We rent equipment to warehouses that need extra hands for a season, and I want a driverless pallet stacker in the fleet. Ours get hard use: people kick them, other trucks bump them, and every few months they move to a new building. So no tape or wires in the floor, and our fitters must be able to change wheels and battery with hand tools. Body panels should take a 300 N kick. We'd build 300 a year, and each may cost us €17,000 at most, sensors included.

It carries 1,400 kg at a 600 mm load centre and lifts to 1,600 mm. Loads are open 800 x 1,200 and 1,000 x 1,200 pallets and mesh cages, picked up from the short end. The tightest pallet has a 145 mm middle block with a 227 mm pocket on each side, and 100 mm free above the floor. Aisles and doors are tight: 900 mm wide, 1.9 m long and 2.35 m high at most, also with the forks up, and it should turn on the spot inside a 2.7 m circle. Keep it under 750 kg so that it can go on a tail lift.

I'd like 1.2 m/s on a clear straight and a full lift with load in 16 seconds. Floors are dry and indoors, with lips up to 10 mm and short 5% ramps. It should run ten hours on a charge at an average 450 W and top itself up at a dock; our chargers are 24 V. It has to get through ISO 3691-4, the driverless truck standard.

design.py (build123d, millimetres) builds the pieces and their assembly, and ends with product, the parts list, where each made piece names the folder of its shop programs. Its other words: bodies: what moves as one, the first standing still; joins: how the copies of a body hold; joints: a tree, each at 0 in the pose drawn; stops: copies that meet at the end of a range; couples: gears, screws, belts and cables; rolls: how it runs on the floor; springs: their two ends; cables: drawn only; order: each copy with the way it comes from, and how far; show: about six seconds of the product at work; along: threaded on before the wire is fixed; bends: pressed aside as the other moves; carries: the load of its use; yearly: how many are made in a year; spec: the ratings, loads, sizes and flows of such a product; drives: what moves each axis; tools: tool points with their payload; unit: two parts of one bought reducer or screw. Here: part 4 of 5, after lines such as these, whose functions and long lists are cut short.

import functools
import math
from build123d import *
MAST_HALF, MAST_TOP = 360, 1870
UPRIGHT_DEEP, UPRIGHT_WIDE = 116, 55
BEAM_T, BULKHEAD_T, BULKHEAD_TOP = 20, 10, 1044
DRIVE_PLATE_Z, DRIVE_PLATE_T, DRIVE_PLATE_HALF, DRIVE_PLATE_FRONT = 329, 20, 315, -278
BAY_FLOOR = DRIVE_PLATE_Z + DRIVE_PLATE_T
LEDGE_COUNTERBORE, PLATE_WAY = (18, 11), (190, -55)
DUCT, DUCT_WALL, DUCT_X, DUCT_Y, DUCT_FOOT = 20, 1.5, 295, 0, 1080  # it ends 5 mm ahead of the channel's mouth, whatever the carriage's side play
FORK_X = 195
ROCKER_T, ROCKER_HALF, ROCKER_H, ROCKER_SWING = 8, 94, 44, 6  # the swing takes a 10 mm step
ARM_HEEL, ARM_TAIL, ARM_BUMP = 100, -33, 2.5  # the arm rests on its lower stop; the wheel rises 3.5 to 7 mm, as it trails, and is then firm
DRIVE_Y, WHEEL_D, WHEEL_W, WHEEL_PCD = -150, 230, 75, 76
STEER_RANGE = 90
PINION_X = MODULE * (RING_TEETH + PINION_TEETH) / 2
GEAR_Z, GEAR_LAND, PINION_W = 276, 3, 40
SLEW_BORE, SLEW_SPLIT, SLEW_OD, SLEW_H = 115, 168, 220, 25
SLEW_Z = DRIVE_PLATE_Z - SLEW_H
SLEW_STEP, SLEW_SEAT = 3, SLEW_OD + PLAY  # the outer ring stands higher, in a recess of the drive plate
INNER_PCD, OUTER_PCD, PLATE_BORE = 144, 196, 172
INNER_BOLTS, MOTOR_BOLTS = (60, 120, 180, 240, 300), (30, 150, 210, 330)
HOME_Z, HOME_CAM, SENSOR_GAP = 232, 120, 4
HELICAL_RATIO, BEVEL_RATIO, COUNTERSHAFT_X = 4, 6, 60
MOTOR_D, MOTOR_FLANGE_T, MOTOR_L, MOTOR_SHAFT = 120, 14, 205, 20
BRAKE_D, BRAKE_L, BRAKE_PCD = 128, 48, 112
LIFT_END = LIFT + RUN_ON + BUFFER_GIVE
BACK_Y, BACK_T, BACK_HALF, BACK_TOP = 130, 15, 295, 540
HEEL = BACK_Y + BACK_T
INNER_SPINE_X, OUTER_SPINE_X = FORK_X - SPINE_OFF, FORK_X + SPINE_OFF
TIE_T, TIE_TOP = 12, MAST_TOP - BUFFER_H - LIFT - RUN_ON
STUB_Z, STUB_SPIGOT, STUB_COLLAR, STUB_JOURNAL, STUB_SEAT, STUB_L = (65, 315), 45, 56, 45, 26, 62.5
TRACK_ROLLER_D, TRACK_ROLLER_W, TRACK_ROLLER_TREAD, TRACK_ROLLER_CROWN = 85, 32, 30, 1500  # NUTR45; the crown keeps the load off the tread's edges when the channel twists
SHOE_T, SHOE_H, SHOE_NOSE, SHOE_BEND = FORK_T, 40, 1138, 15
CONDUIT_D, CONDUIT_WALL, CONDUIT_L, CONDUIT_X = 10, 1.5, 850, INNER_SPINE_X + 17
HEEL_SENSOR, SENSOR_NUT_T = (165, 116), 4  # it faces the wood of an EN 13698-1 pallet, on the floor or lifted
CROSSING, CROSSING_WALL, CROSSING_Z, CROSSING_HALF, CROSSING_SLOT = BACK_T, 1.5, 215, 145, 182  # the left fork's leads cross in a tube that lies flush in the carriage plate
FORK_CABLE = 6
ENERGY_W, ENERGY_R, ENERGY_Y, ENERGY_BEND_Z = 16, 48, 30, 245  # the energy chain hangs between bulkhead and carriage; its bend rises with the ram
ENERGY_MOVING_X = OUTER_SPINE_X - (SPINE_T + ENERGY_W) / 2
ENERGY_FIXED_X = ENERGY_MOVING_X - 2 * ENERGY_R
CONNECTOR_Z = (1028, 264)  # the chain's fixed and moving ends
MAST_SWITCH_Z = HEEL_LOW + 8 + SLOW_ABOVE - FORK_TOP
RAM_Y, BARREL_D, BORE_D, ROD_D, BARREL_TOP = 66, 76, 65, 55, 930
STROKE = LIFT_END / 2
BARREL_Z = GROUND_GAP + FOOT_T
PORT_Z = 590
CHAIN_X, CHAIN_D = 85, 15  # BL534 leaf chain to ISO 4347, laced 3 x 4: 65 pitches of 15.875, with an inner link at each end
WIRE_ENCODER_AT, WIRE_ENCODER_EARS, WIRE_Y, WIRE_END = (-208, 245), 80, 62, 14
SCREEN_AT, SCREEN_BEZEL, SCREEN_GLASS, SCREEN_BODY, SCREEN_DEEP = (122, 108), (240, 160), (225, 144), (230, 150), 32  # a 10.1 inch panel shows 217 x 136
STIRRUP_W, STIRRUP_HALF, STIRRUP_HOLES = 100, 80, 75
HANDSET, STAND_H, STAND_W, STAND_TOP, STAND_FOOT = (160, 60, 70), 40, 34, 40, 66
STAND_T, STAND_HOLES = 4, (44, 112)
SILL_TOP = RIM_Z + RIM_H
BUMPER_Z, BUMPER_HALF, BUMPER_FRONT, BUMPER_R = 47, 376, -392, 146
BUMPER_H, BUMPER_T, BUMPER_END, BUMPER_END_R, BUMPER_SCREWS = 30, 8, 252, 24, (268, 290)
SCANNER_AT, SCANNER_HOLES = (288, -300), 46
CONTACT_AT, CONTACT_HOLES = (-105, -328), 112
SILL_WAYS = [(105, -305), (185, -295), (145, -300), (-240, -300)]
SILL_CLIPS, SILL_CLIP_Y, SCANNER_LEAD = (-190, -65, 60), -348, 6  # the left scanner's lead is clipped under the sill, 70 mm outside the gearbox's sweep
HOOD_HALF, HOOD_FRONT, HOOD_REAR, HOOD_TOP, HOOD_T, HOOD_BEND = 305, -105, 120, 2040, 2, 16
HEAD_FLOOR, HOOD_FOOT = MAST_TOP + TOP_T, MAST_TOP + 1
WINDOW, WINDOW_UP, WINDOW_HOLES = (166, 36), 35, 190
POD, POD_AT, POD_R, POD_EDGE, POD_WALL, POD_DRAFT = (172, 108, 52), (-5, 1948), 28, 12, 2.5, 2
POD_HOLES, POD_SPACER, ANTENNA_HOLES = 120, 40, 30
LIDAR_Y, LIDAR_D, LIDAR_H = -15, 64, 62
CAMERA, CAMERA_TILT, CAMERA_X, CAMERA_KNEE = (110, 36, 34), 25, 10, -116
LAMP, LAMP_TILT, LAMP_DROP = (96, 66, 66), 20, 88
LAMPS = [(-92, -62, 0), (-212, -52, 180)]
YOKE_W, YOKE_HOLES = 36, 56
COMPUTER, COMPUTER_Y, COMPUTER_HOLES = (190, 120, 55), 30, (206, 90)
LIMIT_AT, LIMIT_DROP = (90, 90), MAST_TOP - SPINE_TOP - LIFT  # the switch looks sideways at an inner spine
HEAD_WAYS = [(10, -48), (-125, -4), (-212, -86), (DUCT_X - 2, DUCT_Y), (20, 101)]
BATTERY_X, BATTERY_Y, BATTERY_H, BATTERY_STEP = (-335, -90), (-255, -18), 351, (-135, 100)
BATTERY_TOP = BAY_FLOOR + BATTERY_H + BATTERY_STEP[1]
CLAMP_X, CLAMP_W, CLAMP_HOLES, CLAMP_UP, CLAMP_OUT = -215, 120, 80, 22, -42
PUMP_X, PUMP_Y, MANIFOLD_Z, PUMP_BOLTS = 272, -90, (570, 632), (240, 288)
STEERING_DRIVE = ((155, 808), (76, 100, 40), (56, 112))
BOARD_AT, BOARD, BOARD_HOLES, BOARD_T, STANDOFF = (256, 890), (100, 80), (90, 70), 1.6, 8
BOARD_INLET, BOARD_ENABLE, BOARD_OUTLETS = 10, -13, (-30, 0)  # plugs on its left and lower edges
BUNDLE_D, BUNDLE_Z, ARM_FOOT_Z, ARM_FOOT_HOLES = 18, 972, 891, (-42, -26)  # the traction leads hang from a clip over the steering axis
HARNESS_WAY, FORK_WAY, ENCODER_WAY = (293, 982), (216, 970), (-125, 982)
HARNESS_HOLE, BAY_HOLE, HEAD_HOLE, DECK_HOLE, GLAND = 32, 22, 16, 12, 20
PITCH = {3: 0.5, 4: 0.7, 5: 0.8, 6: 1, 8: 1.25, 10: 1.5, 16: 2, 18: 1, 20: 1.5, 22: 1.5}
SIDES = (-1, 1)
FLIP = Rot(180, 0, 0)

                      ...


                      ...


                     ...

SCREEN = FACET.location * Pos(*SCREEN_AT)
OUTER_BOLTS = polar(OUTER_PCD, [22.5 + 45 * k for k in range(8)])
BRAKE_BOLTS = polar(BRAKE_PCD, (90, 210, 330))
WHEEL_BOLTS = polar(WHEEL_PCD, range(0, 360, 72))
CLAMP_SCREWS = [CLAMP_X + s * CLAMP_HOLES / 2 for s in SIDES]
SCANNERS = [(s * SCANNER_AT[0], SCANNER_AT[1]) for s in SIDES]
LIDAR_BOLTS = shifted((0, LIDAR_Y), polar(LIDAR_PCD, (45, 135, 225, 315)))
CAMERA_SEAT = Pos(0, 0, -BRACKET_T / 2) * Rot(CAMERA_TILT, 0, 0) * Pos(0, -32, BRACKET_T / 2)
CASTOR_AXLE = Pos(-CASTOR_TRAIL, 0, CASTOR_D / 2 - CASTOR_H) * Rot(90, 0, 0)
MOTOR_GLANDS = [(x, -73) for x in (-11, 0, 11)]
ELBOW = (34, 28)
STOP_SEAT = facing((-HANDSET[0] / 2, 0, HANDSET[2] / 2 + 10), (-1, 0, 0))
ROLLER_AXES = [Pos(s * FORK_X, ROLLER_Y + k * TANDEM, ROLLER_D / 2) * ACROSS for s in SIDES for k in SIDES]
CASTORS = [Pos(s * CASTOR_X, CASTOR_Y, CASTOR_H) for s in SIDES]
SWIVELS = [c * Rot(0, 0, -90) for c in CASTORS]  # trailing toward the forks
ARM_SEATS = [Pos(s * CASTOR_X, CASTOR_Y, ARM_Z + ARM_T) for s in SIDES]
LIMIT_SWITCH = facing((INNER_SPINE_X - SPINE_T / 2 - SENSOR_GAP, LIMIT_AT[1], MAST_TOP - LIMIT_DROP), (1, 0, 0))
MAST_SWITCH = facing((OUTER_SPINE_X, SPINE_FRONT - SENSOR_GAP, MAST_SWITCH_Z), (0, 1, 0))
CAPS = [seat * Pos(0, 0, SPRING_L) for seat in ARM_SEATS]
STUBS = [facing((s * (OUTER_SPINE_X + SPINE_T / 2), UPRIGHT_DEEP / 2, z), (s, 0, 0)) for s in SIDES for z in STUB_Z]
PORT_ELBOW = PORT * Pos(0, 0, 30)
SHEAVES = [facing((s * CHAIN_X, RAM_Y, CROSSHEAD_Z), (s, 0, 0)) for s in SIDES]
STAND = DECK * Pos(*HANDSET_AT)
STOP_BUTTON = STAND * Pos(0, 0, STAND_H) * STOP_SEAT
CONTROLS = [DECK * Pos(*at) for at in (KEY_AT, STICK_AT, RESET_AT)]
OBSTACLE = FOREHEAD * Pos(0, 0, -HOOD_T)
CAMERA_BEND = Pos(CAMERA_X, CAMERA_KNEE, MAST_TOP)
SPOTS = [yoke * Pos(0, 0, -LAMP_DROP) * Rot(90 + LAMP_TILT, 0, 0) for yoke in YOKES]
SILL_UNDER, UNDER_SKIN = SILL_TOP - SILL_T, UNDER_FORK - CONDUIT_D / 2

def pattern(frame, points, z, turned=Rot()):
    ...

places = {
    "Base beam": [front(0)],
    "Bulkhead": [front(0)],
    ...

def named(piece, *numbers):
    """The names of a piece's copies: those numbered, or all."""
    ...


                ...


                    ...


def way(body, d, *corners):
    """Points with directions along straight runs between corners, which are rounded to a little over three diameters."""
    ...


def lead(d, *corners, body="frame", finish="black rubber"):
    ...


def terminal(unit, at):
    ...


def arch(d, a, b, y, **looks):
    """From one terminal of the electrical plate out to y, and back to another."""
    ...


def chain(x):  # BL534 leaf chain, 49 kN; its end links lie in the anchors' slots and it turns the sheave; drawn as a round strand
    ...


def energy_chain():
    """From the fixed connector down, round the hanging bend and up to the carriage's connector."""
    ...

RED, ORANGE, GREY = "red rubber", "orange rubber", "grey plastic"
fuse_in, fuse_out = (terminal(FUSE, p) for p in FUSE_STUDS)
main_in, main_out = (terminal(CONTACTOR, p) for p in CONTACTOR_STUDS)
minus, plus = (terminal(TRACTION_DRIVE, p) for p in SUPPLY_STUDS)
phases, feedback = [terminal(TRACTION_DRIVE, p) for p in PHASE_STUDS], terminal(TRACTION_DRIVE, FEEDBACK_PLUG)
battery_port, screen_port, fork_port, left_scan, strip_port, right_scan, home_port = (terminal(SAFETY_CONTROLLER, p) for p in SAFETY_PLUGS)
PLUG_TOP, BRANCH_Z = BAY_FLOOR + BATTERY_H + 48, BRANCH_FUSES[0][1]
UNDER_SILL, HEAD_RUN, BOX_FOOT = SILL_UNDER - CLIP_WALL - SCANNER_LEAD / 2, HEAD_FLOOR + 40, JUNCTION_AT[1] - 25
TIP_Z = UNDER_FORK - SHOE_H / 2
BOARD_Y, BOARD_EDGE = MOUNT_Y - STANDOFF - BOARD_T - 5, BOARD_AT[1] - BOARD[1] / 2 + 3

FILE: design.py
def charging_lead(side, finish):
    """16 mm2, from a contact under the sill and up past the cover's pocket to the battery's inlet."""
    (x, y), (up_x, up_y), off = CONTACT_AT, SILL_WAYS[0], side * 4.5
    return lead(8, (x, y + off, SILL_TOP), (x, y + off, 114), (20, y + off, 114), (65, up_y + off, 114), (up_x, up_y + off, 114), (up_x, up_y + off, 459), (-130 + off, up_y + off, 459), (-130 + off, BATTERY_Y[0] - 12, 459), finish=finish)


def tip_lead(side, *rest):
    """Its M8 plug goes on the sensor; its bare end is pushed back through the conduit, and runs up the carriage to the junction box's terminals."""
    x = side * CONDUIT_X
    return lead(4, (side * FORK_X, HEEL + SHOE_NOSE - 44, TIP_Z), (side * FORK_X, 1190, TIP_Z), (x, 1050, UNDER_SKIN), (x, 70, UNDER_SKIN), (x, 70, 120), (x, 112, 165), *rest, body="carriage")


def crossing(off, far):
    """From the left pocket of the carriage through the cross conduit, and up into the junction box."""
    y, z, near = BACK_Y + BACK_T / 2, CROSSING_Z + off, -CROSSING_SLOT + 18 + off
    return [(near, 110, z), (near, y, z), (far, y, z), (far, 110, z), (far, 110, BOX_FOOT)]


def in_duct(off, out):
    """From the electrical bay through the bulkhead, and up the duct into the head."""
    x, top, behind = DUCT_X + off, HEAD_WAYS[3][0] + off, 6
    return [(x, out, 975), (x, behind, 975), (x, behind, BULKHEAD_TOP + 4), (x, DUCT_Y, DUCT_FOOT - 8), (x, DUCT_Y, DUCT_FOOT + 50), (top, DUCT_Y, MAST_TOP - 50), (top, DUCT_Y, HEAD_RUN)]


def hanging_lead(start, rise, corner, top, end, out, finish):
    """From the steered drive, 450 mm free up to the clip over the steering axis, and down to its terminal."""
    x, y = corner[0] * 3.6, DRIVE_Y + corner[1] * 3.6
    steered = way("steered", 7, start, (*start[:2], rise))
    return {"d": 7, "finish": finish, "through": [*steered, *way("frame", 7, (x, y, BUNDLE_Z - 12), (x, y, top), (end[0], out, top), (end[0], out, end[2]), end)]}


# Rails
#   24 V battery rail: LiFePO4 pack, 25.6 V 180 Ah, 250 A fuse; 35 mm2 leads. It feeds the converter and the traction drive's precharge input through a 15 A fuse, and the power rail through the main contactor.
#     The key opens the pack's own switch by its signal lead, so the pack is isolated from the deck; the same lead brings charge, temperature and warnings by CAN, and switches the charging inlet on at the dock.
#   24 V power rail: traction drive (70 A, 170 A peak), steering drive (20 A, 50 A for 2 s, 40 A fuse), pump relay (130 A). The pump doesn't run while the truck speeds up, so the rail carries 250 A at most.
#     The contactor closes only when the traction drive has precharged this rail.
#   24 V control rail: isolated converter, 10 A, woken by the key; safety controller, output board, computer, screen, scanners, sensors, horn and lamps.
#   All returns meet lug on lug on the traction drive's minus stud: battery, pump, steering drive and converter. None runs through a drive, and the chassis carries no current.
#   Charging, 63 A.
# Loads
#   traction motor: three single cores of 10 mm2 to the drive's U, V and W studs; its brake and encoder: the drive's feedback plug, by the grey lead beside them, which goes on to the safety controller
#   steering motor and its absolute encoder: steering drive, one hybrid cable; pump motor: its start relay
#   start relay and lowering valve: output board, one pair each, read back; board and both drives hang on CAN
#     The relay alone is fed through the board's lift enable plug, from a potential-free contact of the safety controller. The valve and the board's processor stay on the board's supply
#   stop button (2 NC) and bumper strip: safety controller, which drops the main contactor, the drives' torque and the output board's supply, so that the brake closes and the valve shuts
#   lift limit switch (its lead runs in the duct): safety controller, which opens the lift enable contact and nothing else, so that the pump stops and the forks can still be lowered
#   safety scanners: safety controller, which brakes by the drive and then takes its torque off; the contactor stays in. The horn has an output of its own there, which no stop cuts
#   key, reset, joystick, steering home switch, height encoder, pressure switch (it ends lowering before the chains go slack): safety controller
#   mast switch: two monitored inputs of the safety controller. It is on only while the outer spine covers it, so a broken lead or a lost switch reads as forks up
#   tip and heel sensors: junction box, and one cable through the energy chain to the safety controller
#   navigation scanner, obstacle sensor, camera, lamps, antennas: computer, fed by the harness in the duct
#   The safety controller holds the truck to 0.3 m/s when it runs forks first; in curves to 0.6 m/s empty and 0.3 m/s laden.
#     Unless mast switch and height encoder both read forks below 300 mm, it allows only 0.1 m/s, and only while the steering's home switch and encoder both read straight ahead.
#     It stops the truck if mast switch and height encoder disagree by over 30 mm, or if the height encoder reads below the lowered forks, as a broken wire does.
#   The leads of the battery, power and charging rails are single cores; the others hold both poles.
#   The fixed runs are tied down every 200 mm and end in lugs or keyed plugs; ties, lugs and small plugs aren't drawn
cables = [
    chain(-CHAIN_X), chain(CHAIN_X),
    {"d": 13, "finish": "black rubber", "through": [["frame", xyz(PORT_ELBOW * Pos(ELBOW[0], 0, ELBOW[1])), [1, 0, 0]], ["frame", [PUMP_X - 77, PUMP_Y - 10, PORT_Z], [1, 0, 0]]]},  # compact DN6 hose, 400 bar, bent to R70
    lead(11, (-130, -205, PLUG_TOP), (-130, -205, 840), (-126, -150, 840), (-80, -88, 840), (-80, -88, 730), (fuse_in[0] - 4, -65, fuse_in[2] + 4), finish=RED),  # both battery leads pass over the battery, and come down behind the phase leads' sweep
    lead(11, (-130, -175, PLUG_TOP), (-130, -175, 822), (-66, -104, 822), (minus[0] - 4, -73, minus[2] + 2)),
    lead(11, fuse_out, (fuse_out[0], -105, fuse_out[2]), (main_in[0] + 3, -105, main_in[2]), (main_in[0] + 3, *main_in[1:]), finish=RED),
    arch(11, main_out, plus, -114, finish=RED),
    lead(11, (main_out[0] + 4, main_out[1] + 2, main_out[2]), (130, main_out[1] + 2, main_out[2]), (160, PUMP_Y, 700), (PUMP_X - 82, PUMP_Y, 700), finish=RED),
    lead(11, (minus[0], -73, minus[2] - 4), (-20, -73, 770), (125, -73, 770), (172, PUMP_Y, MANIFOLD_Z[1] + 180), (PUMP_X - 64, PUMP_Y, MANIFOLD_Z[1] + 180)),  # pump's minus
    *[hanging_lead((x, DRIVE_Y + y, DRIVE_PLATE_Z + 148), 580, corner, top, end, -100, ORANGE) for (x, y), corner, top, end in zip(MOTOR_GLANDS, [(-1, -1), (-1, 1), (1, 1)], (1017, 1008, 1008), phases)],
    hanging_lead((0, DRIVE_Y + 10, DRIVE_PLATE_Z + MOTOR_L + BRAKE_L + 30), 630, (1, -1), 1008, feedback, -122, GREY),
    lead(5, (feedback[0] + 9, -71, feedback[2]), (99, -71, feedback[2]), (99, -71, 868), (84, -40, 893), (84, -40, 915), finish=GREY),  # the encoder's second channel

    lead(4, (0, DRIVE_Y + 64, 570), (0, DRIVE_Y + 78, 570), (0, DRIVE_Y + 78, 600), (0, DRIVE_Y + 29, 600), body="steered", finish=RED),  # brake to the encoder's plug
    lead(6, (minus[0] + 4, -71, minus[2]), (30, -71, minus[2]), (48, -71, 781), (92, -71, 781), (104, -50, 781), (117, -50, 781)),  # minus to the steering drive and the converter
    lead(5, (85, -35, 795), (117, -35, 795), finish=GREY),  # CAN and enable to the steering drive
    lead(4, (-5, -38, 739), (-5, -38, 758), finish=RED),  # precharge
    lead(9, terminal(STEERING_DRIVE, (-12.5, 0)), (PINION_X, DRIVE_Y, STEERING_DRIVE[0][1]), (PINION_X, DRIVE_Y, BAY_FLOOR + 232), finish=ORANGE),
    lead(5, (fuse_out[0], -63, fuse_out[2] + 4), (fuse_out[0], -63, BRANCH_Z), (fuse_out[0], -46, BRANCH_Z), finish=RED),  # battery rail to the 15 A fuse
    lead(5, (main_out[0] - 2, -63, main_out[2] + 4), (60, -63, BRANCH_Z), (60, -46, BRANCH_Z), finish=RED),  # power rail to the 40 A fuse
    lead(5, (75, -38, 716), (98, -38, 716), (120, -38, 705), (132, -38, 705), finish=RED),  # converter's plus
    lead(5, (75, -38, 731), (150, -38, 731), (150, -38, 758), finish=RED),  # steering drive's plus
    lead(5, (174, -38, 758), (174, -38, 714)),  # converter's minus
    lead(6, (188, -26, 700), (208, -26, 700), (208, -26, 822), (196, -66, 875), (165, -45, 892), (165, -45, 915), finish=RED),  # control rail, and the key's enable line
    lead(5, (100, -26, 915), (100, -26, 698), finish=GREY),  # contactor coil
    lead(7, (30, -40, 915), (30, -40, 858), finish=GREY),  # CAN and drive enable
    lead(5, (175, BOARD_Y, 940), (192, BOARD_Y, 940), (192, BOARD_Y, BOARD_AT[1] + BOARD_INLET), (209, BOARD_Y, BOARD_AT[1] + BOARD_INLET), finish=GREY),  # output board
    lead(4, (150, BOARD_Y, 915), (150, BOARD_Y, BOARD_AT[1] + BOARD_ENABLE), (209, BOARD_Y, BOARD_AT[1] + BOARD_ENABLE), finish=GREY),  # lift enable
    lead(4, (226, BOARD_Y, BOARD_EDGE), (226, BOARD_Y, 835), (204, -48, 790), (204, PUMP_Y + 10, 765), (204, PUMP_Y + 10, 737)),  # start relay
    lead(4, (256, BOARD_Y, BOARD_EDGE), (256, BOARD_Y, 838), (256, -160, 838), (282, -185, 700), (282, -185, MANIFOLD_Z[0] + 49)),  # lowering valve
    lead(4, (-45, -28, 920), (-125, -28, 920)),  # horn
    lead(4, (PUMP_X - 95, PUMP_Y + 30, MANIFOLD_Z[1] - 20), (123, PUMP_Y + 30, MANIFOLD_Z[1] - 20), (123, -26, 645), (123, -26, 722), (109, -26, 745), (109, -26, 915), finish=GREY),  # pressure switch
    lead(4, xyz(MAST_SWITCH * Pos(0, 0, -50)), (OUTER_SPINE_X, PLATE_WAY[1], MAST_SWITCH_Z), (*PLATE_WAY, MAST_SWITCH_Z), (*PLATE_WAY, 400), (123, -21.5, 560), (123, -21.5, 722), (109, -21.5, 745), (109, -21.5, 915), finish=GREY),  # mast switch
    lead(4, (HOME_CAM + SENSOR_GAP + 50, DRIVE_Y, HOME_Z), (198, DRIVE_Y, HOME_Z), (198, -290, HOME_Z), (198, -290, 600), (192, -220, 790), (150, -150, 965), (home_port[0], -115, home_port[2]), home_port, finish=GREY),
    lead(5, (-108, -100, BATTERY_TOP + 12), (-108, -100, 845), (battery_port[0], -96, 865), (battery_port[0], -96, battery_port[2]), battery_port, finish=GREY),  # battery signals
    lead(6, right_scan, (right_scan[0], -130, right_scan[2]), (215, -215, 780), (SCANNER_AT[0] - 40, -250, 680), (*SCANNER_AT, 540), (*SCANNER_AT, SILL_UNDER), finish=GREY),
    lead(SCANNER_LEAD, left_scan, (left_scan[0], -140, left_scan[2]), (150, -232, 780), (*SILL_WAYS[2], 600), (*SILL_WAYS[2], 116), (120, SILL_CLIP_Y, 116), (80, SILL_CLIP_Y, UNDER_SILL),
         (-205, SILL_CLIP_Y, UNDER_SILL), (SILL_WAYS[3][0], SILL_CLIP_Y + 6, 116), (*SILL_WAYS[3], 116), (*SILL_WAYS[3], 185), (*SCANNERS[0], 185), (*SCANNERS[0], SILL_UNDER), finish=GREY),
    lead(5, strip_port, (strip_port[0], -140, strip_port[2]), (175, -230, 780), (*SILL_WAYS[1], 600), (*SILL_WAYS[1], BUMPER_Z), (SILL_WAYS[1][0], BUMPER_FRONT - BUMPER_T / 2, BUMPER_Z)),
    charging_lead(-1, "black rubber"), charging_lead(1, RED),
    lead(6, screen_port, (screen_port[0], -100, screen_port[2]), (-70, -100, 945), (-230, -70, 945), (-230, -70, 885), (-90, -105, 885), xyz(SCREEN * Pos(78, 10, -75)), xyz(SCREEN * Pos(78, 10, -SCREEN_DEEP)), finish=GREY),  # its loop lets the cover come off
    lead(4, (-45, -24, 965), (-120, -24, 975), xyz(CONTROLS[0] * Pos(0, 0, -60)), xyz(CONTROLS[0] * Pos(0, 0, -42))),
    lead(4, (-45, -44, 972), xyz(CONTROLS[1] * Pos(0, 0, -66)), xyz(CONTROLS[1] * Pos(0, 0, -42))),
    lead(4, (-45, -54, 979), xyz(CONTROLS[2] * Pos(0, 0, -58)), xyz(CONTROLS[2] * Pos(0, 0, -42))),
    lead(6, (150, -40, 985), (150, -40, 998), xyz(STAND * Pos(0, 0, -20)), xyz(STOP_BUTTON * Pos(0, 0, -HANDSET[0] / 2)), xyz(STOP_BUTTON * Pos(0, 0, -13))),  # stop button and handset
    lead(5, (-45, -30, 930), (-75, -36, 930), (-100, -42, 965), (ENCODER_WAY[0], -30, ENCODER_WAY[1]), (ENCODER_WAY[0], 16, ENCODER_WAY[1]), (WIRE_ENCODER_AT[0], 16, 880), (WIRE_ENCODER_AT[0], 16, WIRE_ENCODER_AT[1] + 32)),
    {"d": 1, "finish": "stainless steel", "through": [["frame", [WIRE_ENCODER_AT[0], WIRE_Y, WIRE_ENCODER_AT[1] + 32], [0, 0, 1]], ["carriage", [WIRE_ENCODER_AT[0], WIRE_Y, TIE_TOP - TIE_T - WIRE_END], [0, 0, 1]]]},  # draw wire
    {"d": ENERGY_W, "finish": "black plastic", "through": energy_chain()},  # energy chain, 11 x 11 inside, R48, 46 links of 20; drawn as a round strand
    {"d": FORK_CABLE, "finish": "black rubber", "through": [  # chain-flex cable, tied at both connectors; it carries no pull
        *way("frame", FORK_CABLE, fork_port, (fork_port[0], -92, fork_port[2]), (fork_port[0], -92, 895), (FORK_WAY[0], -80, 895), (FORK_WAY[0], -80, FORK_WAY[1]), (FORK_WAY[0], 22, FORK_WAY[1]),
             (FORK_WAY[0], 22, 1062), (ENERGY_FIXED_X, ENERGY_Y, 1062), (ENERGY_FIXED_X, ENERGY_Y, CONNECTOR_Z[0])), *energy_chain(),
        *way("carriage", FORK_CABLE, (ENERGY_MOVING_X, ENERGY_Y, CONNECTOR_Z[1]), (ENERGY_MOVING_X, ENERGY_Y, 300), (222, 70, 300), (222, BACK_Y - 30, 300))]},
    tip_lead(1, (188, 112, 205), (188, 112, BOX_FOOT)),
    tip_lead(-1, (-142, 110, 185), (-CROSSING_SLOT + 20.5, 84, 195), (-CROSSING_SLOT + 20.5, 84, CROSSING_Z + 2.5), *crossing(2.5, 162)[1:]),
    lead(4, (HEEL_SENSOR[0], HEEL - 51, HEEL_SENSOR[1]), (HEEL_SENSOR[0], 80, HEEL_SENSOR[1]), (HEEL_SENSOR[0], 80, 145), (205, 112, 175), (205, 112, BOX_FOOT), body="carriage"),
    lead(4, (-HEEL_SENSOR[0], HEEL - 51, HEEL_SENSOR[1]), (-HEEL_SENSOR[0], 80, HEEL_SENSOR[1]), (-HEEL_SENSOR[0], 80, 145), (-CROSSING_SLOT + 15.5, 110, 175), *crossing(-2.5, 170), body="carriage"),
    lead(8, (160, -61, 975), (160, -98, 975), *in_duct(-2, -98), (COMPUTER[0] / 2, HEAD_WAYS[3][1], HEAD_RUN)),  # head harness
    lead(6, (0, LIDAR_Y, HEAD_FLOOR + COMPUTER[2] + 10), (0, LIDAR_Y, HOOD_TOP), finish=GREY),
    lead(5, (50, -15, HEAD_FLOOR + COMPUTER[2]), xyz(OBSTACLE * Pos(50, 0, -81)), xyz(OBSTACLE * Pos(50, 0, -42)), finish=GREY),
    lead(4, (CAMERA_X, -30, HEAD_RUN - 15), (*HEAD_WAYS[0], HEAD_RUN - 15), (*HEAD_WAYS[0], MAST_TOP - 40), xyz(CAMERA_BEND * CAMERA_SEAT * Pos(0, 0, -26)), xyz(CAMERA_BEND * CAMERA_SEAT), finish=GREY),
    lead(4, (-95, -4, HEAD_RUN - 15), (*HEAD_WAYS[1], HEAD_RUN - 15), (*HEAD_WAYS[1], MAST_TOP - 20), (LAMPS[0][0], -4, 1822), xyz(SPOTS[0] * Pos(0, 0, -LAMP[2] / 2 - 16)), xyz(SPOTS[0] * Pos(0, 0, -LAMP[2] / 2))),
    lead(4, (-95, -20, HEAD_RUN), (-212, -20, HEAD_RUN), (*HEAD_WAYS[2], HEAD_RUN), (*HEAD_WAYS[2], MAST_TOP - 15), (-212, -106, 1822), (-212, -106, 1801), xyz(SPOTS[1] * Pos(0, 0, -LAMP[2] / 2))),
    *[lead(3, (s * 95, 50, HEAD_RUN + 5), (s * 150, 50, HEAD_RUN + 5), (s * 240, *POD_AT), (s * HOOD_HALF, *POD_AT)) for s in SIDES],
    lead(4, (148, -61, 975), (148, -106, 975), *in_duct(4, -106), (DUCT_X + 2, HEAD_WAYS[4][1], HEAD_RUN), (*HEAD_WAYS[4], HEAD_RUN), (*HEAD_WAYS[4], MAST_TOP - LIMIT_DROP), xyz(LIMIT_SWITCH * Pos(0, 0, -50))),  # lift limit switch
]


# ======== The product
BLACK, HEAD_GREY, ZINC = "#141416 paint", "#323235 paint", "zinc steel"
S355, S235 = "structural steel S355", "mild steel S235"
def made(material, finish, *names): return {n: {"folder": n.lower().replace(" ", "_"), "material": material, "finish": finish} for n in names}
def standard(code, *names, **more): return {n: {"bought": code, **more} for n in names}
def screws(code, *names, **more): return standard(code + " with nylon patch", *names, **more)
def unit(bought, material, finish, grams, threads=()): return {"bought": bought, "material": material, "finish": finish, "grams": grams, **({"threads": list(threads)} if threads else {})}
def clip(bought, grams): return {**unit(bought, "spring steel", "blackened spring steel", grams), "flexible": True}


def tapped(d, depth, mouths, male=False):
    return [{"male": male, "d": d, "pitch": PITCH.get(d, 1.337), "from": xyz(m), "to": xyz(m * Pos(0, 0, -depth))} for m in mouths]


GEARBOX = "helical bevel gearbox 24:1 for a steered drive wheel, oil bath, taper roller bearings, lip seals"
TRACTION_MOTOR = "brushless traction motor 24 V 1.5 kW, 4.8 N m, 3000 rpm"
STEERING_MOTOR = "steering servo 24 V 400 W with absolute encoder and planetary reducer 35:1"
BRAKE_NAME = "spring-applied brake 16 N m, 24 V, bore 20"
SLEWING = "slewing bearing, four-point contact, sealed, 115 x 220 x 25, static 95 kN"
CYLINDER = "single-acting hydraulic cylinder, plunger 55 x 764 stroke, 180 bar, with wiper, U-seal and guide rings"
CASTOR = "heavy swivel castor, top plate 100 x 85, 100 x 40 polyurethane on cast iron, 500 kg"
TRACK_ROLLER = "track roller bearing NUTR45, 45 x 85 x 32, tread crowned R1500, sealed, static 56 kN"
DOUBLE_ROW = "double row ball bearing 3206-2RS, 30 x 62 x 23.8"
STOP = "emergency stop button 22 mm, 40 mm head, twist release, 2 NC"
SPOT = "blue LED warning spot lamp 24 V 8 W"
TOUCH = "touchscreen 10.1 inch, 24 V 8 W, Ethernet"
DEPTH_CAMERA = "3D depth camera 24 V 4 W"
CONTROL_THREAD = tapped(22, 14, [Pos()], male=True)
SENSOR_THREAD = tapped(18, 42, [Pos()], male=True)

pieces = {
    **made(S355, BLACK, "Base beam", "Bulkhead", "Drive plate", "Drive ledge", "Gusset", "Leg", "Leg knee", "Beam doubler", "Leg cheek", "Cylinder foot", "Cylinder collar", "Castor lug", "Panel block", "Top plate",
           "Outer spine", "Inner spine", "Heel doubler", "Heel tie", "Carriage plate", "Carriage tie", "Chain lug", "Stub axle", "Fork", "Tip shoe", "Bumper frame", "Castor arm", "Castor cheek"),
    **made("case-hardening steel 16MnCr5", BLACK, "Upright"),
    **made(S235, BLACK, "Cable duct", "Mast screen", "Cross conduit", "Connector tab", "Skirt rim", "Sill plate", "Panel tab", "Cover tab", "Fork conduit", "Left side panel", "Right side panel", "Handset stand", "Camera bracket", "Lamp yoke", "Switch bracket", "Chain guard"),
    **made(S235, HEAD_GREY, "Deck", "Head hood", "Head casing", "Head brow", "Head hatch"),
    **made(S235, ZINC, "Screen stirrup", "Battery clamp", "Cable arm", "Castor shim", "Roller spacer"),
    **made(S355, ZINC, "Rocker plate"),
    **made("steel C45", ZINC, "Spring seat", "Spring cap", "Sheave"),
    **made("steel C45", "blackened steel", "Roller axle", "Rocker pin", "Castor pin", "Ring gear"),
    **made("case-hardening steel 16MnCr5", "blackened steel", "Steering pinion"),
    **made("alloy steel 42CrMo4", "blackened steel", "Crosshead", "Chain anchor"),
    **made("spring steel", "yellow paint", "Castor spring"),
    **made("acetal (POM)", "white plastic", "Thrust pad"),
    **made("ABS", "#c4262b plastic", "Front cover"),
    **made("ABS", "#242426 plastic", "Antenna pod"),
    **made("aluminium 5052-H32", "aluminium", "Electrical plate"),
    **made("FR4", "green", "Output board"),

    **screws("ISO4762 M8x30", "Top plate screw", "Slewing ring screw", "Motor screw"),
    **screws("ISO7380 M8x40", "Bumper screw"),
    **screws("ISO4762 M8x20", "Castor screw"),
    **screws("ISO4762 M8x60", "Drive screw"),
    **screws("ISO4762 M10x25", "Wheel screw", "Power unit screw", "Drive plate screw"),
    **screws("ISO4762 M16x45", "Steering stop screw"),
    **screws("ISO7380 M8x20", "Pinion screw"),
    **screws("ISO4762 M6x16", "Electrical plate screw"),
    **screws("ISO4762 M6x25", "Steering motor screw", "Battery screw", "Yoke screw"),
    **screws("ISO7380 M6x45", "Guard screw", finish="blackened steel"),
    **screws("ISO4762 M6x60", "Brake screw"),
    **screws("ISO4762 M4x16", "Scanner screw"),
    **screws("ISO4762 M3x6", "Board screw"),
    **screws("ISO7380 M4x8", "Encoder screw", "Junction box screw", "Height encoder screw", "Contact screw", "Unit screw", "Horn screw", "Stand screw", "Pod screw", "Computer screw", "Camera screw", "Clip screw", "Cable arm screw", "Connector screw", finish="blackened steel"),
    **screws("ISO7380 M4x12", "Screen screw", "Handset screw", "Antenna screw", "Navigation scanner screw", "Obstacle sensor screw", finish="blackened steel"),
    **screws("ISO7380 M6x10", "Clamp screw", "Panel flange screw", "Cover screw", "Deck screw", "Hood screw", "Bracket screw", "Lamp screw", "Hatch screw", "Switch bracket screw", finish="blackened steel"),
    **screws("ISO7380 M6x10", "Panel screw", "Front screw", "Web screw", finish=ZINC),
    **screws("ISO10642 M6x20", "Bumper nose screw"),
    **screws("ISO4026 M6x20", "Cylinder set screw", "Crosshead set screw"),
    **standard("ISO4017 M16x80", "Adjusting screw"),
    **standard("ISO4035 M16", "Adjusting nut"),
    **standard("ISO4032 M16", "Anchor nut"),
    **standard("DIN6799 5", "Anchor clip"),
    **standard("CLINCH M6", "Panel nut", "Yoke nut", "Hatch nut"),
    **standard("INSERT M4x6", "Pod insert"),
    **standard("BEARING 6204", "Roller bearing inner ring", "Roller bearing outer ring"),
    "Anchor pin": unit("anchor pin for BL534 leaf chain, 5.94 x 28, hardened, headed and grooved", "alloy steel 42CrMo4", "blackened steel", 8),
    "Anchor split pin": unit("split pin ISO 1234 4 x 25, zinc plated", S235, ZINC, 1.5),
    **{n: unit("shim ring 20 x 28 x 1, steel, DIN 988", S235, "bright steel", 2.4) for n in ("Roller shim", "Pad shim")},
    **{n: unit("wrapped composite bush 20 x 23 x 15", "mild steel strip with sintered bronze and PTFE lining", "tin-plated steel", 11.4) for n in ("Rocker bush", "Castor bush")},
    **{n: unit("roll pin ISO 8752, 4 x 30", "spring steel", "oiled spring steel", 1.8) for n in ("Rocker roll pin", "Castor roll pin")},
    "Rocker stop pin": unit("roll pin ISO 8752, 8 x 22", "spring steel", "oiled spring steel", 5.1),
    "Guard post": unit("steel spacer sleeve 6.4 x 12 x 30", S235, ZINC, 19),
    "Energy chain connector": unit("end connector with strain relief comb for an energy chain, 11 x 11 inside, R48", "PA6-GF30", "black plastic", 4),
    "Scanner lead clip": unit("nylon P-clip 6 mm for M4", "PA6", "black plastic", 1),
    "Traction lead clip": unit("nylon P-clip 18 mm for M4", "PA6", "black plastic", 2),
    "Pinion washer": unit("plain washer DIN 440 M8, 28 x 3", S235, ZINC, 13),
    "Motor key": unit("parallel key DIN6885 A 6 x 6 x 20, steel C45", "steel C45", "bright steel", 5.3),
    "Pinion key": unit("parallel key DIN6885 A 6 x 6 x 36, steel C45", "steel C45", "bright steel", 9.8),
    "Mast roller circlip": clip("shaft circlip DIN 471 45 x 1.75, groove 42.5 x 1.85", 7.5),
    "Crosshead circlip": clip("shaft circlip DIN 471 30 x 1.5, groove 28.6 x 1.6", 3.2),
    "Sheave circlip": clip("bore circlip DIN 472 62 x 2, groove 65 x 2.15", 12),
    "Cover sleeve": unit("knurled flanged compression limiter for M6, 8 x 12 x 3", S235, "blackened steel", 2.5),  # drawn without its knurl
    "Duct grommet": unit("ribbed push-in cable grommet for 20 x 20 x 1.5 tube", "rubber EPDM", "black rubber", 3.5),
    "Conduit grommet": unit("ribbed push-in cable grommet for 15 x 15 x 1.5 tube", "rubber EPDM", "black rubber", 1.8),
    **{n: unit(f"ribbed push-in cable grommet for a {hole} mm hole", "rubber EPDM", "black rubber", round(hole / 15, 1))
       for n, hole in (("Deck grommet", DECK_HOLE), ("Stand grommet", DECK_HOLE), ("Head grommet", HEAD_HOLE), ("Sill grommet", BAY_HOLE), ("Plate grommet", BAY_HOLE), ("Encoder grommet", BAY_HOLE), ("Harness grommet", HARNESS_HOLE))},
    "Cable gland": unit("cable gland M20 x 1.5 for 6 to 12 mm", "PA6", "black plastic", 11, tapped(GLAND, 9, [Pos()], male=True)),
    "Sensor nut": unit("thin lock nut M18 x 1, 24 across flats", "brass C360", "nickel", 8, tapped(18, SENSOR_NUT_T, [Pos(0, 0, SENSOR_NUT_T)])),
    "Pod spacer": unit("hexagon standoff M4 x 40, male-female, brass", "brass C360", "brass", 14, tapped(4, 5, [Pos()], male=True) + tapped(4, 8, [Pos(0, 0, POD_SPACER)])),
    "Board standoff": unit("hexagon standoff M3 x 8, male-female, brass", "brass C360", "brass", 1.6, tapped(3, 5, [Pos()], male=True) + tapped(3, 6, [Pos(0, 0, STANDOFF)])),

    "Lift buffer": unit("rubber stop buffer 30 x 20 with one M8 stud", "rubber NR", "black rubber", 30, tapped(8, 13, [Pos()], male=True)),
    "Load roller": unit("load roller 80 x 70, polyurethane on a steel core, for 6204 bearings, 600 kg", "polyurethane on steel", "#a8481c plastic", 950),
    "Castor plate": unit(CASTOR, "zinc steel", ZINC, 430),
    "Castor fork": unit(CASTOR, "zinc steel", ZINC, 640),
    "Castor wheel": unit(CASTOR, "polyurethane on cast iron", "#a8481c plastic", 850),
    "Drive wheel": unit("drive wheel 230 x 75, polyurethane on a steel centre, 1000 kg", "polyurethane on steel", "#a8481c plastic", 6500),
    "Gearbox case": unit(GEARBOX, "cast iron", "dark grey paint", 17000, tapped(8, 18, pattern(Pos(), polar(INNER_PCD, INNER_BOLTS), GEAR_Z))),
    "Gearbox input pinion": unit(GEARBOX, "case-hardening steel 16MnCr5", "bright steel", 390),
    "Gearbox countershaft": unit(GEARBOX, "case-hardening steel 16MnCr5", "bright steel", 1100),
    "Gearbox output shaft": unit(GEARBOX, "case-hardening steel 16MnCr5", "bright steel", 3400, tapped(10, 20, pattern(Pos(), WHEEL_BOLTS, 17, FLIP))),
    "Slewing bearing inner ring": unit(SLEWING, "bearing steel 100Cr6", "bright steel", 2250, tapped(8, SLEW_H, pattern(Pos(), polar(INNER_PCD, MOTOR_BOLTS), SLEW_H))),
    "Slewing bearing outer ring": unit(SLEWING, "bearing steel 100Cr6", "bright steel", 2950, tapped(8, SLEW_H, pattern(Pos(), OUTER_BOLTS, SLEW_H + SLEW_STEP))),
    "Traction motor stator": unit(TRACTION_MOTOR, "aluminium, iron and copper", "black paint", 7500, tapped(6, 13, pattern(Pos(), BRAKE_BOLTS, MOTOR_L))),
    "Traction motor rotor": unit(TRACTION_MOTOR, "steel C45", "bright steel", 4000),
    "Brake body": unit(BRAKE_NAME, S235, ZINC, 2350, tapped(4, 8, pattern(Pos(), grid(72, 0), BRAKE_L))),
    "Brake disc": unit(BRAKE_NAME, "steel hub, aluminium disc with linings", "black linings", 255),
    "Traction encoder": unit("hollow shaft safety encoder 58 mm, two independent channels, 2500 lines, 5 V", "aluminium", "black plastic", 200),
    "Steering motor": unit(STEERING_MOTOR, "aluminium, iron and copper", "black paint", 4900),
    "Steering motor shaft": unit(STEERING_MOTOR, "steel C45", "bright steel", 320, tapped(8, 20, [Pos(0, 0, 0.5) * FLIP])),
    "Mast roller inner ring": unit(TRACK_ROLLER, "bearing steel 100Cr6", "bright steel", 330),
    "Mast roller outer ring": unit(TRACK_ROLLER, "bearing steel 100Cr6", "bright steel", 590),
    "Sheave bearing inner ring": unit(DOUBLE_ROW, "bearing steel 100Cr6", "bright steel", 100),
    "Sheave bearing outer ring": unit(DOUBLE_ROW, "bearing steel 100Cr6", "bright steel", 190),
    "Lift cylinder barrel": unit(CYLINDER, S355, "black paint", 9500, tapped(16.66, 12, [facing((0, -BORE_D / 2 - 14, PORT_Z - BARREL_Z), (0, -1, 0))])),
    "Lift cylinder rod": unit(CYLINDER, "steel C45", "chrome", 16800),
    "Hose burst valve": unit("hose burst valve G3/8, 15 l/min", S235, ZINC, 110, tapped(16.66, 11, [Pos()], male=True) + tapped(16.66, 12, [Pos(0, 0, 42)], male=True)),
    "Hose elbow": unit("hydraulic swivel elbow G3/8, 90 degrees, 250 bar", S235, ZINC, 85, tapped(16.66, 14, [FLIP])),
    "Hydraulic power unit": unit("hydraulic power unit 24 V 2.2 kW, 8.2 l/min, 160 bar, 4 l tank, with start relay, pressure switch, check, relief, manual release and proportional lowering valves", "aluminium, iron and copper", "grey paint", 19000,
                                 tapped(10, 18, [facing((x - PUMP_X, -BULKHEAD_T - PUMP_Y, sum(MANIFOLD_Z) / 2), (0, 1, 0)) for x in PUMP_BOLTS])),
    "Height encoder": unit("draw-wire encoder 2000 mm, absolute, CAN", "aluminium", "blue paint", 550),
    "Wire end": unit("swaged wire end with M4 stud", "stainless steel 304", "stainless steel", 5, tapped(4, 8, [Pos()], male=True)),
    "Battery": unit("LiFePO4 battery 24 V 180 Ah in a steel case with handle and hoist eyes, with protection board, CAN, main switch, thermistors and a switched, fused charging inlet", "steel case", "#28466e paint", 58000,
                    tapped(6, 10, [Pos(x, CLAMP_OUT - BULKHEAD_T, BATTERY_H + BATTERY_STEP[1]) for x in CLAMP_SCREWS])),
    "Battery plug": unit("keyed battery plug, two poles, 320 A", "PC", "red plastic", 180),
    "Main fuse": unit("fuse 250 A 48 V in its holder", "PA6-GF30", "black plastic", 180),
    "Main contactor": unit("contactor 250 A, coil 24 V with suppressor", "PA6-GF30", "black plastic", 480),
    "Branch fuses": unit("two-way fuse box with blade fuses of 15 A and 40 A, 32 V", "PA6-GF30", "black plastic", 70),
    "Converter": unit("isolated DC converter 24 V to 24 V 240 W, with enable input and current limit", "aluminium", "aluminium", 280),
    "Traction drive": unit("servo drive 24 V 80 A, 200 A peak, CAN, safe torque off, precharge input, brake output", "aluminium", "black anodised aluminium", 1200),
    "Steering drive": unit("servo drive 24 V 25 A, 60 A peak, CAN, safe torque off", "aluminium", "black anodised aluminium", 500),
    "Safety controller": unit("safety controller 24 V 10 W with relay outputs, CAN and Ethernet switch", "PC", "yellow plastic", 650),
    "Horn": unit("horn 24 V 5 W", "ABS", "black plastic", 150),
    "Computer": unit("fanless navigation computer 24 V 30 W with radio and lamp outputs", "aluminium", "aluminium", 1500),
    "Junction box": unit("sensor junction box with screw terminals, four ports and a trunk gland", "PA6-GF30", "grey plastic", 140),
    "Touchscreen": unit(TOUCH, "ABS", "#2c3050 plastic", 1000, tapped(4, 11, pattern(Pos(), grid(STIRRUP_HOLES, STIRRUP_HOLES), -SCREEN_DEEP, FLIP))),
    "Touchscreen glass": unit(TOUCH, "glass", "#eef3fb plastic", 160),
    "Joystick": unit("joystick switch 22 mm, spring return", "PA6", "black plastic", 90, CONTROL_THREAD),
    "Key switch": unit("key switch for a 22 mm hole, 24 V", "PA6", "black plastic", 50, CONTROL_THREAD),
    "Reset button": unit("panel push button 22 mm, 1 NO", "PA6", "black plastic", 35, CONTROL_THREAD),
    "Control nut": unit("fixing ring M22 x 1.5", "PA6", "grey plastic", 4, tapped(22, 6, [Pos(0, 0, 6)])),
    "Handset": unit("manual control station, three buttons, with a 22 mm socket for the stop button", "ABS", "black plastic", 380,
                    tapped(4, 10, pattern(Pos(), grid(STAND_HOLES[0], 0), 0, FLIP)) + tapped(22, 14, [STOP_SEAT])),
    "Emergency stop button body": unit(STOP, "PA6", "black plastic", 42, tapped(22, 13, [Pos()], male=True)),
    "Emergency stop button head": unit(STOP, "PA6", "red plastic", 14),
    "Safety scanner": unit("safety laser scanner 270 degrees, 24 V 4 W", "PC", "black plastic", 330, tapped(4, 10, pattern(Pos(), grid(SCANNER_HOLES, SCANNER_HOLES), 0))),
    "Navigation scanner": unit("navigation laser scanner 360 degrees, 24 V 6 W", "PC", "#7a1218 plastic", 380, tapped(4, 11, pattern(Pos(0, -LIDAR_Y), LIDAR_BOLTS, 0, FLIP))),
    "Obstacle sensor": unit("overhead obstacle sensor, ultrasonic and photoelectric, 24 V 2 W", "ABS", "#08080c plastic", 300, tapped(4, 11, pattern(Pos(), grid(WINDOW_HOLES, 0), 0))),
    "Camera": unit(DEPTH_CAMERA, "aluminium", "black paint", 220, tapped(4, 8, pattern(Pos(), grid(YOKE_HOLES, 0), 0, FLIP))),
    "Camera window": unit(DEPTH_CAMERA, "glass", "#c8c8cc plastic", 8),
    "Spot lamp": unit(SPOT, "aluminium", "black paint", 420, tapped(6, 10, [facing((s * LAMP[0] / 2, 0, 0), (s, 0, 0)) for s in SIDES])),
    "Spot lamp lens": unit(SPOT, "PC", "#2a8cff plastic", 25),
    "Antenna": unit("puck antenna 2.4 and 5 GHz", "ABS", "black plastic", 40, tapped(4, 11, pattern(Pos(), grid(0, ANTENNA_HOLES), 0, FLIP))),
    **{n: unit("photoelectric sensor M18 x 1 with M8 plug, 24 V", "brass C360", "nickel", 60, SENSOR_THREAD) for n in ("Fork tip sensor", "Heel sensor")},
    **{n: unit("inductive proximity switch M18 x 1, 8 mm range, 24 V", "brass C360", "nickel", 60, SENSOR_THREAD) for n in ("Lift limit switch", "Steering home switch")},
    "Mast switch": unit("inductive safety switch M18 x 1, 8 mm range, 24 V, two monitored outputs, PL d", "brass C360", "nickel", 60, SENSOR_THREAD),
    "Charging contacts": unit("charging contact pair 100 A on an insulating base", "copper on PA6", "#d8b8a8 nickel", 260),
    "Bumper strip": unit("pressure-sensitive safety edge 36 x 25, EPDM, self-adhesive, 8.2 kohm", "rubber EPDM", "#2e2c2e rubber", 950),
}

X, Y, Z = [1, 0, 0], [0, 1, 0], [0, 0, 1]
MINUS_X, MINUS_Y, MINUS_Z = [-1, 0, 0], [0, -1, 0], [0, 0, -1]
HANDS = {1: "left", 2: "right"}
FOUR = (1, 2, 3, 4)

bodies = {
    "frame": ["Base beam-1"],
    "steered": ["Gearbox case-1", "Ring gear-1", "Slewing bearing inner ring-1", "Traction motor stator-1", "Brake body-1", "Traction encoder-1", *named("Drive screw"), *named("Motor screw"), *named("Brake screw"), *named("Encoder screw")],
    "drive wheel": ["Drive wheel-1", "Gearbox output shaft-1", *named("Wheel screw")],
    "countershaft": ["Gearbox countershaft-1"],
    "rotor": ["Traction motor rotor-1", "Gearbox input pinion-1", "Brake disc-1", *named("Motor key")],
    "pinion": ["Steering pinion-1", "Steering motor shaft-1", "Pinion key-1", "Pinion washer-1", "Pinion screw-1"],
    "carriage": ["Carriage plate-1", "Junction box-1", *named("Fork", 1, 2), *[c for n in ("Outer spine", "Inner spine", "Heel doubler", "Heel tie", "Carriage tie", "Chain lug", "Tip shoe", "Fork conduit", "Fork tip sensor", "Heel sensor", "Junction box screw", "Pad shim") for c in named(n)],
                 *[c for n in ("Stub axle", "Thrust pad", "Mast roller inner ring", "Mast roller circlip") for c in named(n, *FOUR)], *named("Chain anchor", 3, 4), *named("Anchor pin", 3, 4), *named("Anchor clip", 3, 4), "Wire end-1", *named("Anchor nut", 3, 4, 7, 8), *named("Sensor nut", *FOUR),
                 *named("Anchor split pin", 3, 4), "Cross conduit-1", *named("Conduit grommet"), "Energy chain connector-2", *named("Connector screw", 3, 4)],
    "ram": ["Lift cylinder rod-1", "Crosshead-1", "Crosshead set screw-1", *named("Sheave bearing inner ring", 1, 2), *named("Crosshead circlip", 1, 2), "Chain guard-1", *named("Guard post"), *named("Guard screw")],
    "stop button": ["Emergency stop button head-1"],
}
joints = [
    {"name": "steer", "type": "hinge", "on": "frame", "moves": "steered", "at": [0, DRIVE_Y, SLEW_Z + SLEW_H / 2], "axis": Z, "range": [-STEER_RANGE, STEER_RANGE]},
    {"name": "traction", "type": "hinge", "on": "steered", "moves": "drive wheel", "at": [0, DRIVE_Y, WHEEL_D / 2], "axis": X},
    {"name": "countershaft", "type": "hinge", "on": "steered", "moves": "countershaft", "at": [COUNTERSHAFT_X, DRIVE_Y, 210], "axis": Z},
    {"name": "rotor", "type": "hinge", "on": "steered", "moves": "rotor", "at": [0, DRIVE_Y, DRIVE_PLATE_Z + MOTOR_L / 2], "axis": Z},
    {"name": "pinion", "type": "hinge", "on": "frame", "moves": "pinion", "at": [PINION_X, DRIVE_Y, DRIVE_PLATE_Z], "axis": Z},
    {"name": "lift", "type": "slide", "on": "frame", "moves": "carriage", "at": [0, UPRIGHT_DEEP / 2, sum(STUB_Z) / 2], "axis": Z, "range": [0, LIFT_END]},
    {"name": "ram", "type": "slide", "on": "frame", "moves": "ram", "at": [0, RAM_Y, BARREL_TOP], "axis": Z, "range": [0, STROKE]},
    {"name": "stop button", "type": "slide", "on": "frame", "moves": "stop button", "at": xyz(STOP_BUTTON), "axis": X, "range": [0, 5], "holds_by": ["Emergency stop button head-1", "Emergency stop button body-1"]},
]
stops = [{"joint": "ram", "at": at, "between": ["Lift cylinder rod-1", "Lift cylinder barrel-1"]} for at in (0, STROKE)]
stops += [{"joint": "stop button", "at": 5, "between": ["Emergency stop button head-1", "Emergency stop button body-1"]}]
wheels, springs = [["traction", "Drive wheel-1"]], []
for k, hand in HANDS.items():
    arm, swivel, wheel, rocker, sheave = (f"{hand} {n}" for n in ("castor arm", "castor swivel", "castor wheel", "rocker", "sheave"))
    castor, pair, four = CASTORS[k - 1], (2 * k - 1, 2 * k), range(4 * k - 3, 4 * k + 1)
    bodies |= {arm: [f"Castor arm-{k}", f"Castor plate-{k}", f"Spring seat-{k}", *named("Castor screw", *four), *named("Castor shim", *four), *named("Castor cheek", *pair), *named("Castor bush", *pair)],
               swivel: [f"Castor fork-{k}"], wheel: [f"Castor wheel-{k}"],
               rocker: [*named("Rocker plate", *pair), *named("Roller axle", *pair), *named("Roller bearing inner ring", *four), *named("Roller shim", *four), *named("Roller spacer", *pair), f"Rocker pin-{k}", *named("Rocker roll pin", *pair)],
               sheave: [f"Sheave-{k}", f"Sheave bearing outer ring-{k}", f"Sheave circlip-{k}"]}
    joints += [{"name": arm, "type": "hinge", "on": "frame", "moves": arm, "at": xyz(places["Castor pin"][k - 1]), "axis": MINUS_X, "range": [0, ARM_BUMP]},
               {"name": swivel, "type": "hinge", "on": arm, "moves": swivel, "at": xyz(castor), "axis": Z},
               {"name": wheel, "type": "hinge", "on": swivel, "moves": wheel, "at": xyz(SWIVELS[k - 1] * CASTOR_AXLE), "axis": X},
               {"name": rocker, "type": "hinge", "on": "frame", "moves": rocker, "at": xyz(places["Rocker pin"][k - 1]), "axis": X, "range": [-ROCKER_SWING, ROCKER_SWING]},
               {"name": sheave, "type": "hinge", "on": "ram", "moves": sheave, "at": xyz(SHEAVES[k - 1]), "axis": X}]
    stops += [{"joint": arm, "at": at, "between": [f"Castor cheek-{k + 1}", on]} for at, on in ((0, f"Leg-{k}"), (ARM_BUMP, "Base beam-1"))]
    stops += [{"joint": rocker, "at": s * ROCKER_SWING, "between": [f"Rocker plate-{2 * k}", f"Rocker stop pin-{2 * k}"]} for s in SIDES]
    springs.append({"copy": f"Castor spring-{k}", "from": [arm, xyz(ARM_SEATS[k - 1])], "to": ["frame", xyz(CAPS[k - 1])]})
    wheels.append([wheel, f"Castor wheel-{k}"])
for k in FOUR:
    roller, guide = f"load roller {k}", f"mast roller {k}"
    bodies |= {roller: [f"Load roller-{k}", *named("Roller bearing outer ring", 2 * k - 1, 2 * k)], guide: [f"Mast roller outer ring-{k}"]}
    joints += [{"name": roller, "type": "hinge", "on": f"{HANDS[(k + 1) // 2]} rocker", "moves": roller, "at": xyz(ROLLER_AXES[k - 1]), "axis": X},
               {"name": guide, "type": "hinge", "on": "carriage", "moves": guide, "at": xyz(STUBS[k - 1] * Pos(0, 0, STUB_SEAT + TRACK_ROLLER_W / 2)), "axis": X}]
    wheels.append([roller, f"Load roller-{k}"])


def joined(kind, base, *others): return [[other, base, kind] for other in others]


joins = [  # welds are MAG fillets, 8 mm on plate of 10 mm and more; thin tubes and the mast screen are stitched, and the cross conduit is ground flush
    *joined("weld", "Base beam-1", *[c for n in ("Upright", "Leg", "Leg knee", "Beam doubler", "Gusset", "Castor lug", "Cylinder foot", "Drive ledge", "Panel block", "Bulkhead", "Skirt rim") for c in named(n)]),
    *joined("weld", "Bulkhead-1", "Cylinder collar-1", "Connector tab-1", *named("Upright")),
    *joined("weld", "Upright-2", "Cable duct-1"),
    *joined("weld", "Mast screen-1", "Bulkhead-1", "Upright-1", "Cable duct-1"),
    *joined("weld", "Sill plate-1", "Skirt rim-1", "Cover tab-1", *named("Panel tab"), *named("Gusset")),
    *joined("weld", "Carriage plate-1", *named("Fork", 1, 2), *[c for n in ("Outer spine", "Inner spine", "Heel doubler", "Heel tie", "Carriage tie", "Chain lug", "Cross conduit") for c in named(n)]),
    *joined("weld", "Head hood-1", "Head brow-1", "Head casing-1"),
    *joined("press", "Cross conduit-1", *named("Conduit grommet")),
    *joined("press", "Left side panel-1", *named("Panel nut", 1, 2, 3)),  # panel and yoke nuts are self-clinching
    *joined("press", "Right side panel-1", *named("Panel nut", 4, 5, 6)),
    *joined("press", "Head casing-1", *named("Hatch nut")),
    *joined("press", "Front cover-1", *named("Cover sleeve")),
    *joined("press", "Sill plate-1", *named("Sill grommet")),
    *joined("press", "Bulkhead-1", "Encoder grommet-1", "Harness grommet-1"),
    *joined("press", "Top plate-1", *named("Head grommet")),
    ["Stand grommet-1", "Handset stand-1", "press"],
    ["Deck grommet-1", "Deck-1", "press"],
    ["Plate grommet-1", "Drive plate-1", "press"],
    ["Duct grommet-1", "Cable duct-1", "press"],
    ["Bumper strip-1", "Bumper frame-1", "glue"],
    ["Battery plug-1", "Battery-1", "press"],  # held by its contact springs and pulled by hand
]

for k in HANDS:
    pair = (2 * k - 1, 2 * k)
    joins += joined("weld", f"Leg-{k}", f"Leg knee-{k}", f"Gusset-{k}", *named("Leg cheek", *pair))
    joins += joined("weld", f"Beam doubler-{k}", f"Leg-{k}", f"Leg knee-{k}", f"Upright-{k}")
    joins += joined("weld", f"Gusset-{k}", f"Drive ledge-{k}")
    joins += joined("weld", f"Castor arm-{k}", *named("Castor cheek", *pair))
    joins += joined("weld", f"Heel doubler-{k}", f"Outer spine-{k}", f"Fork-{k}", f"Heel tie-{k}")
    joins += joined("weld", f"Fork-{k}", f"Outer spine-{k}", f"Inner spine-{k}", f"Tip shoe-{k}", f"Fork conduit-{k}")
    joins += joined("weld", f"Tip shoe-{k}", f"Outer spine-{k}", f"Inner spine-{k}")
    joins += joined("weld", f"Outer spine-{k}", f"Carriage tie-{k}", *named("Stub axle", *pair))
    joins += joined("weld", f"Inner spine-{k}", f"Carriage tie-{k}", f"Heel tie-{k}", f"Chain lug-{k}")
    joins += joined("press", f"Rocker pin-{k}", *named("Rocker roll pin", *pair)) + joined("press", f"Castor roll pin-{k}", f"Castor pin-{k}", f"Castor lug-{3 * k - 2}")
    joins += joined("press", f"Castor arm-{k}", f"Spring seat-{k}") + joined("press", f"Lamp yoke-{k}", *named("Yoke nut", *pair))
    joins += joined("press", f"Antenna pod-{k}", *named("Pod insert", *pair))  # knurled inserts, melted in with a hot tip
    joins += [[f"Sheave bearing inner ring-{k}", "Crosshead-1", "press"], [f"Sheave bearing outer ring-{k}", f"Sheave-{k}", "press"]]
for k in FOUR:
    joins += joined("press", f"Stub axle-{k}", f"Thrust pad-{k}", f"Mast roller inner ring-{k}")
    joins += joined("press", f"Load roller-{k}", *named("Roller bearing outer ring", 2 * k - 1, 2 * k))
    joins += [[f"Rocker bush-{k}", f"Leg cheek-{k}", "press"], [f"Castor bush-{k}", f"Castor cheek-{k}", "press"], [f"Rocker roll pin-{k}", f"Rocker plate-{k}", "press"], [f"Rocker stop pin-{k}", f"Leg cheek-{k}", "press"]]


def put(copies, way=None, travel=60, **more):
    copies = [copies] if isinstance(copies, str) else copies
    return {"put": copies, **({"from": way, "travel": travel} if way else {}), **more}


def screw_in(piece, *numbers, travel=40):
    """One step for each direction from which these screws come."""
    ways = {}
    for name in named(piece, *numbers):
        ways.setdefault(tuple(outward(places[piece][int(name.rpartition("-")[2]) - 1])), []).append(name)
    return [put(names, list(way), travel) for way, names in ways.items()]


def built(group, steps, way, travel):
    return [{"group": group, "steps": steps}, put("@" + group, way, travel)]


def rings(bearing, *numbers): return [*named(bearing + " inner ring", *numbers), *named(bearing + " outer ring", *numbers)]
def out_of(k): return [SIDES[k - 1], 0, 0]
def against(way): return [-v for v in way]


def rocker_steps(k):
    steps, pair = [put(f"Rocker plate-{2 * k - 1}")], (2 * k - 1, 2 * k)
    for n in pair:
        steps += [put(f"Roller axle-{n}", X, 20), put(f"Roller shim-{2 * n - 1}", X, 90)]
        steps += built(f"roller {n}", [put(f"Load roller-{n}"), put(rings("Roller bearing", 2 * n - 1), MINUS_X, 20), put(f"Roller spacer-{n}", X, 60), put(rings("Roller bearing", 2 * n), X, 20)], X, 90)
        steps.append(put(f"Roller shim-{2 * n}", X, 20))
    return [*steps, put(f"Rocker plate-{2 * k}", X, 20)]


def anchor_steps(k):  # the chain's end link is laid into the slots before the pin goes in
    return [*built(f"anchor {k}", [put(f"Chain anchor-{k}"), put(f"Anchor nut-{k}", MINUS_Z, 70), put(f"Anchor pin-{k}", MINUS_X, 35), put(f"Anchor clip-{k}", Z, 12)], Z, 60), put(f"Anchor nut-{k + 4}", MINUS_Z, 28),
            put(f"Anchor split pin-{k}", in_place="opened")]


def lamp_steps(k):
    pair = (2 * k - 1, 2 * k)
    steps = [put(f"Lamp yoke-{k}"), *screw_in("Yoke nut", *pair, travel=10), put([f"Spot lamp-{k}", f"Spot lamp lens-{k}"], MINUS_Z, 70), *screw_in("Lamp screw", *pair)]
    return [*built(f"lamp {k}", steps, MINUS_Z, 40), *screw_in("Yoke screw", *pair)]


chassis = [
    put("Base beam-1"), put(named("Leg"), Y), put(named("Leg knee"), Y, 120), put(named("Beam doubler"), Z, 320), put(named("Leg cheek", 1, 3), MINUS_X, 30), put(named("Leg cheek", 2, 4), X, 30), put("Cylinder foot-1", Z, 60),
    put(named("Upright"), Y), put(named("Castor lug"), MINUS_Y), put(named("Gusset"), MINUS_Y), put(named("Drive ledge"), Z, 50), put(named("Panel block"), MINUS_Y, 30), put("Bulkhead-1", MINUS_Y), put(["Cylinder collar-1", "Connector tab-1"], Y), put("Cable duct-1", MINUS_Y, 30), put("Mast screen-1", Y),
    put("Sill plate-1", MINUS_Y, 180), put("Skirt rim-1", MINUS_Y, 380), put([*named("Panel tab"), "Cover tab-1"], Z, 30),
]
carriage = [
    put("Carriage plate-1"), put("Cross conduit-1", Y, 20), put([*named("Inner spine"), *named("Outer spine")], MINUS_Z, 340), *[put(named("Stub axle", 2 * k - 1, 2 * k), out_of(k), 30) for k in HANDS], put(named("Heel doubler"), MINUS_Z, 200),
    put(named("Chain lug"), MINUS_Y, 90), put(named("Heel tie"), MINUS_Y, 120), put(named("Carriage tie"), Z, 30), put(named("Fork", 1, 2), Z, 70), put([*named("Tip shoe"), *named("Fork conduit")], MINUS_Z),
    *[put(copies, out_of(k), 40) for k in HANDS for pair in [(2 * k - 1, 2 * k)] for copies in (rings("Mast roller", *pair), named("Mast roller circlip", *pair), *[named("Pad shim", *[2 * n - odd for n in pair]) for odd in (1, 0)], named("Thrust pad", *pair))],
    *anchor_steps(3), *anchor_steps(4), put([*named("Fork tip sensor"), *named("Heel sensor")], Y), *screw_in("Sensor nut", *FOUR, travel=45), *screw_in("Wire end"), put("Junction box-1", MINUS_Y, 90), *screw_in("Junction box screw"),
    *[put(f"Conduit grommet-{k}", path=[[SIDES[k - 1] * 14, 0, 0], [0, 20, 0]]) for k in HANDS], put("Energy chain connector-2", MINUS_X, 20), *screw_in("Connector screw", 3, 4, travel=25),
]
drive = [
    put(["Gearbox case-1", "Gearbox input pinion-1", "Gearbox countershaft-1", "Gearbox output shaft-1"]), put("Drive wheel-1", MINUS_X, 90), *screw_in("Wheel screw"),
    put("Ring gear-1", Z), put(rings("Slewing bearing", 1), Z), *screw_in("Drive screw", travel=70),
    *built("motor", [put(["Traction motor stator-1", "Traction motor rotor-1"]), put(named("Motor key"), X, 20)], Z, 50), *screw_in("Motor screw"),
    put(["Brake body-1", "Brake disc-1"], Z, 80), *screw_in("Brake screw", travel=70), put("Traction encoder-1", Z, 30), *screw_in("Encoder screw"),
]
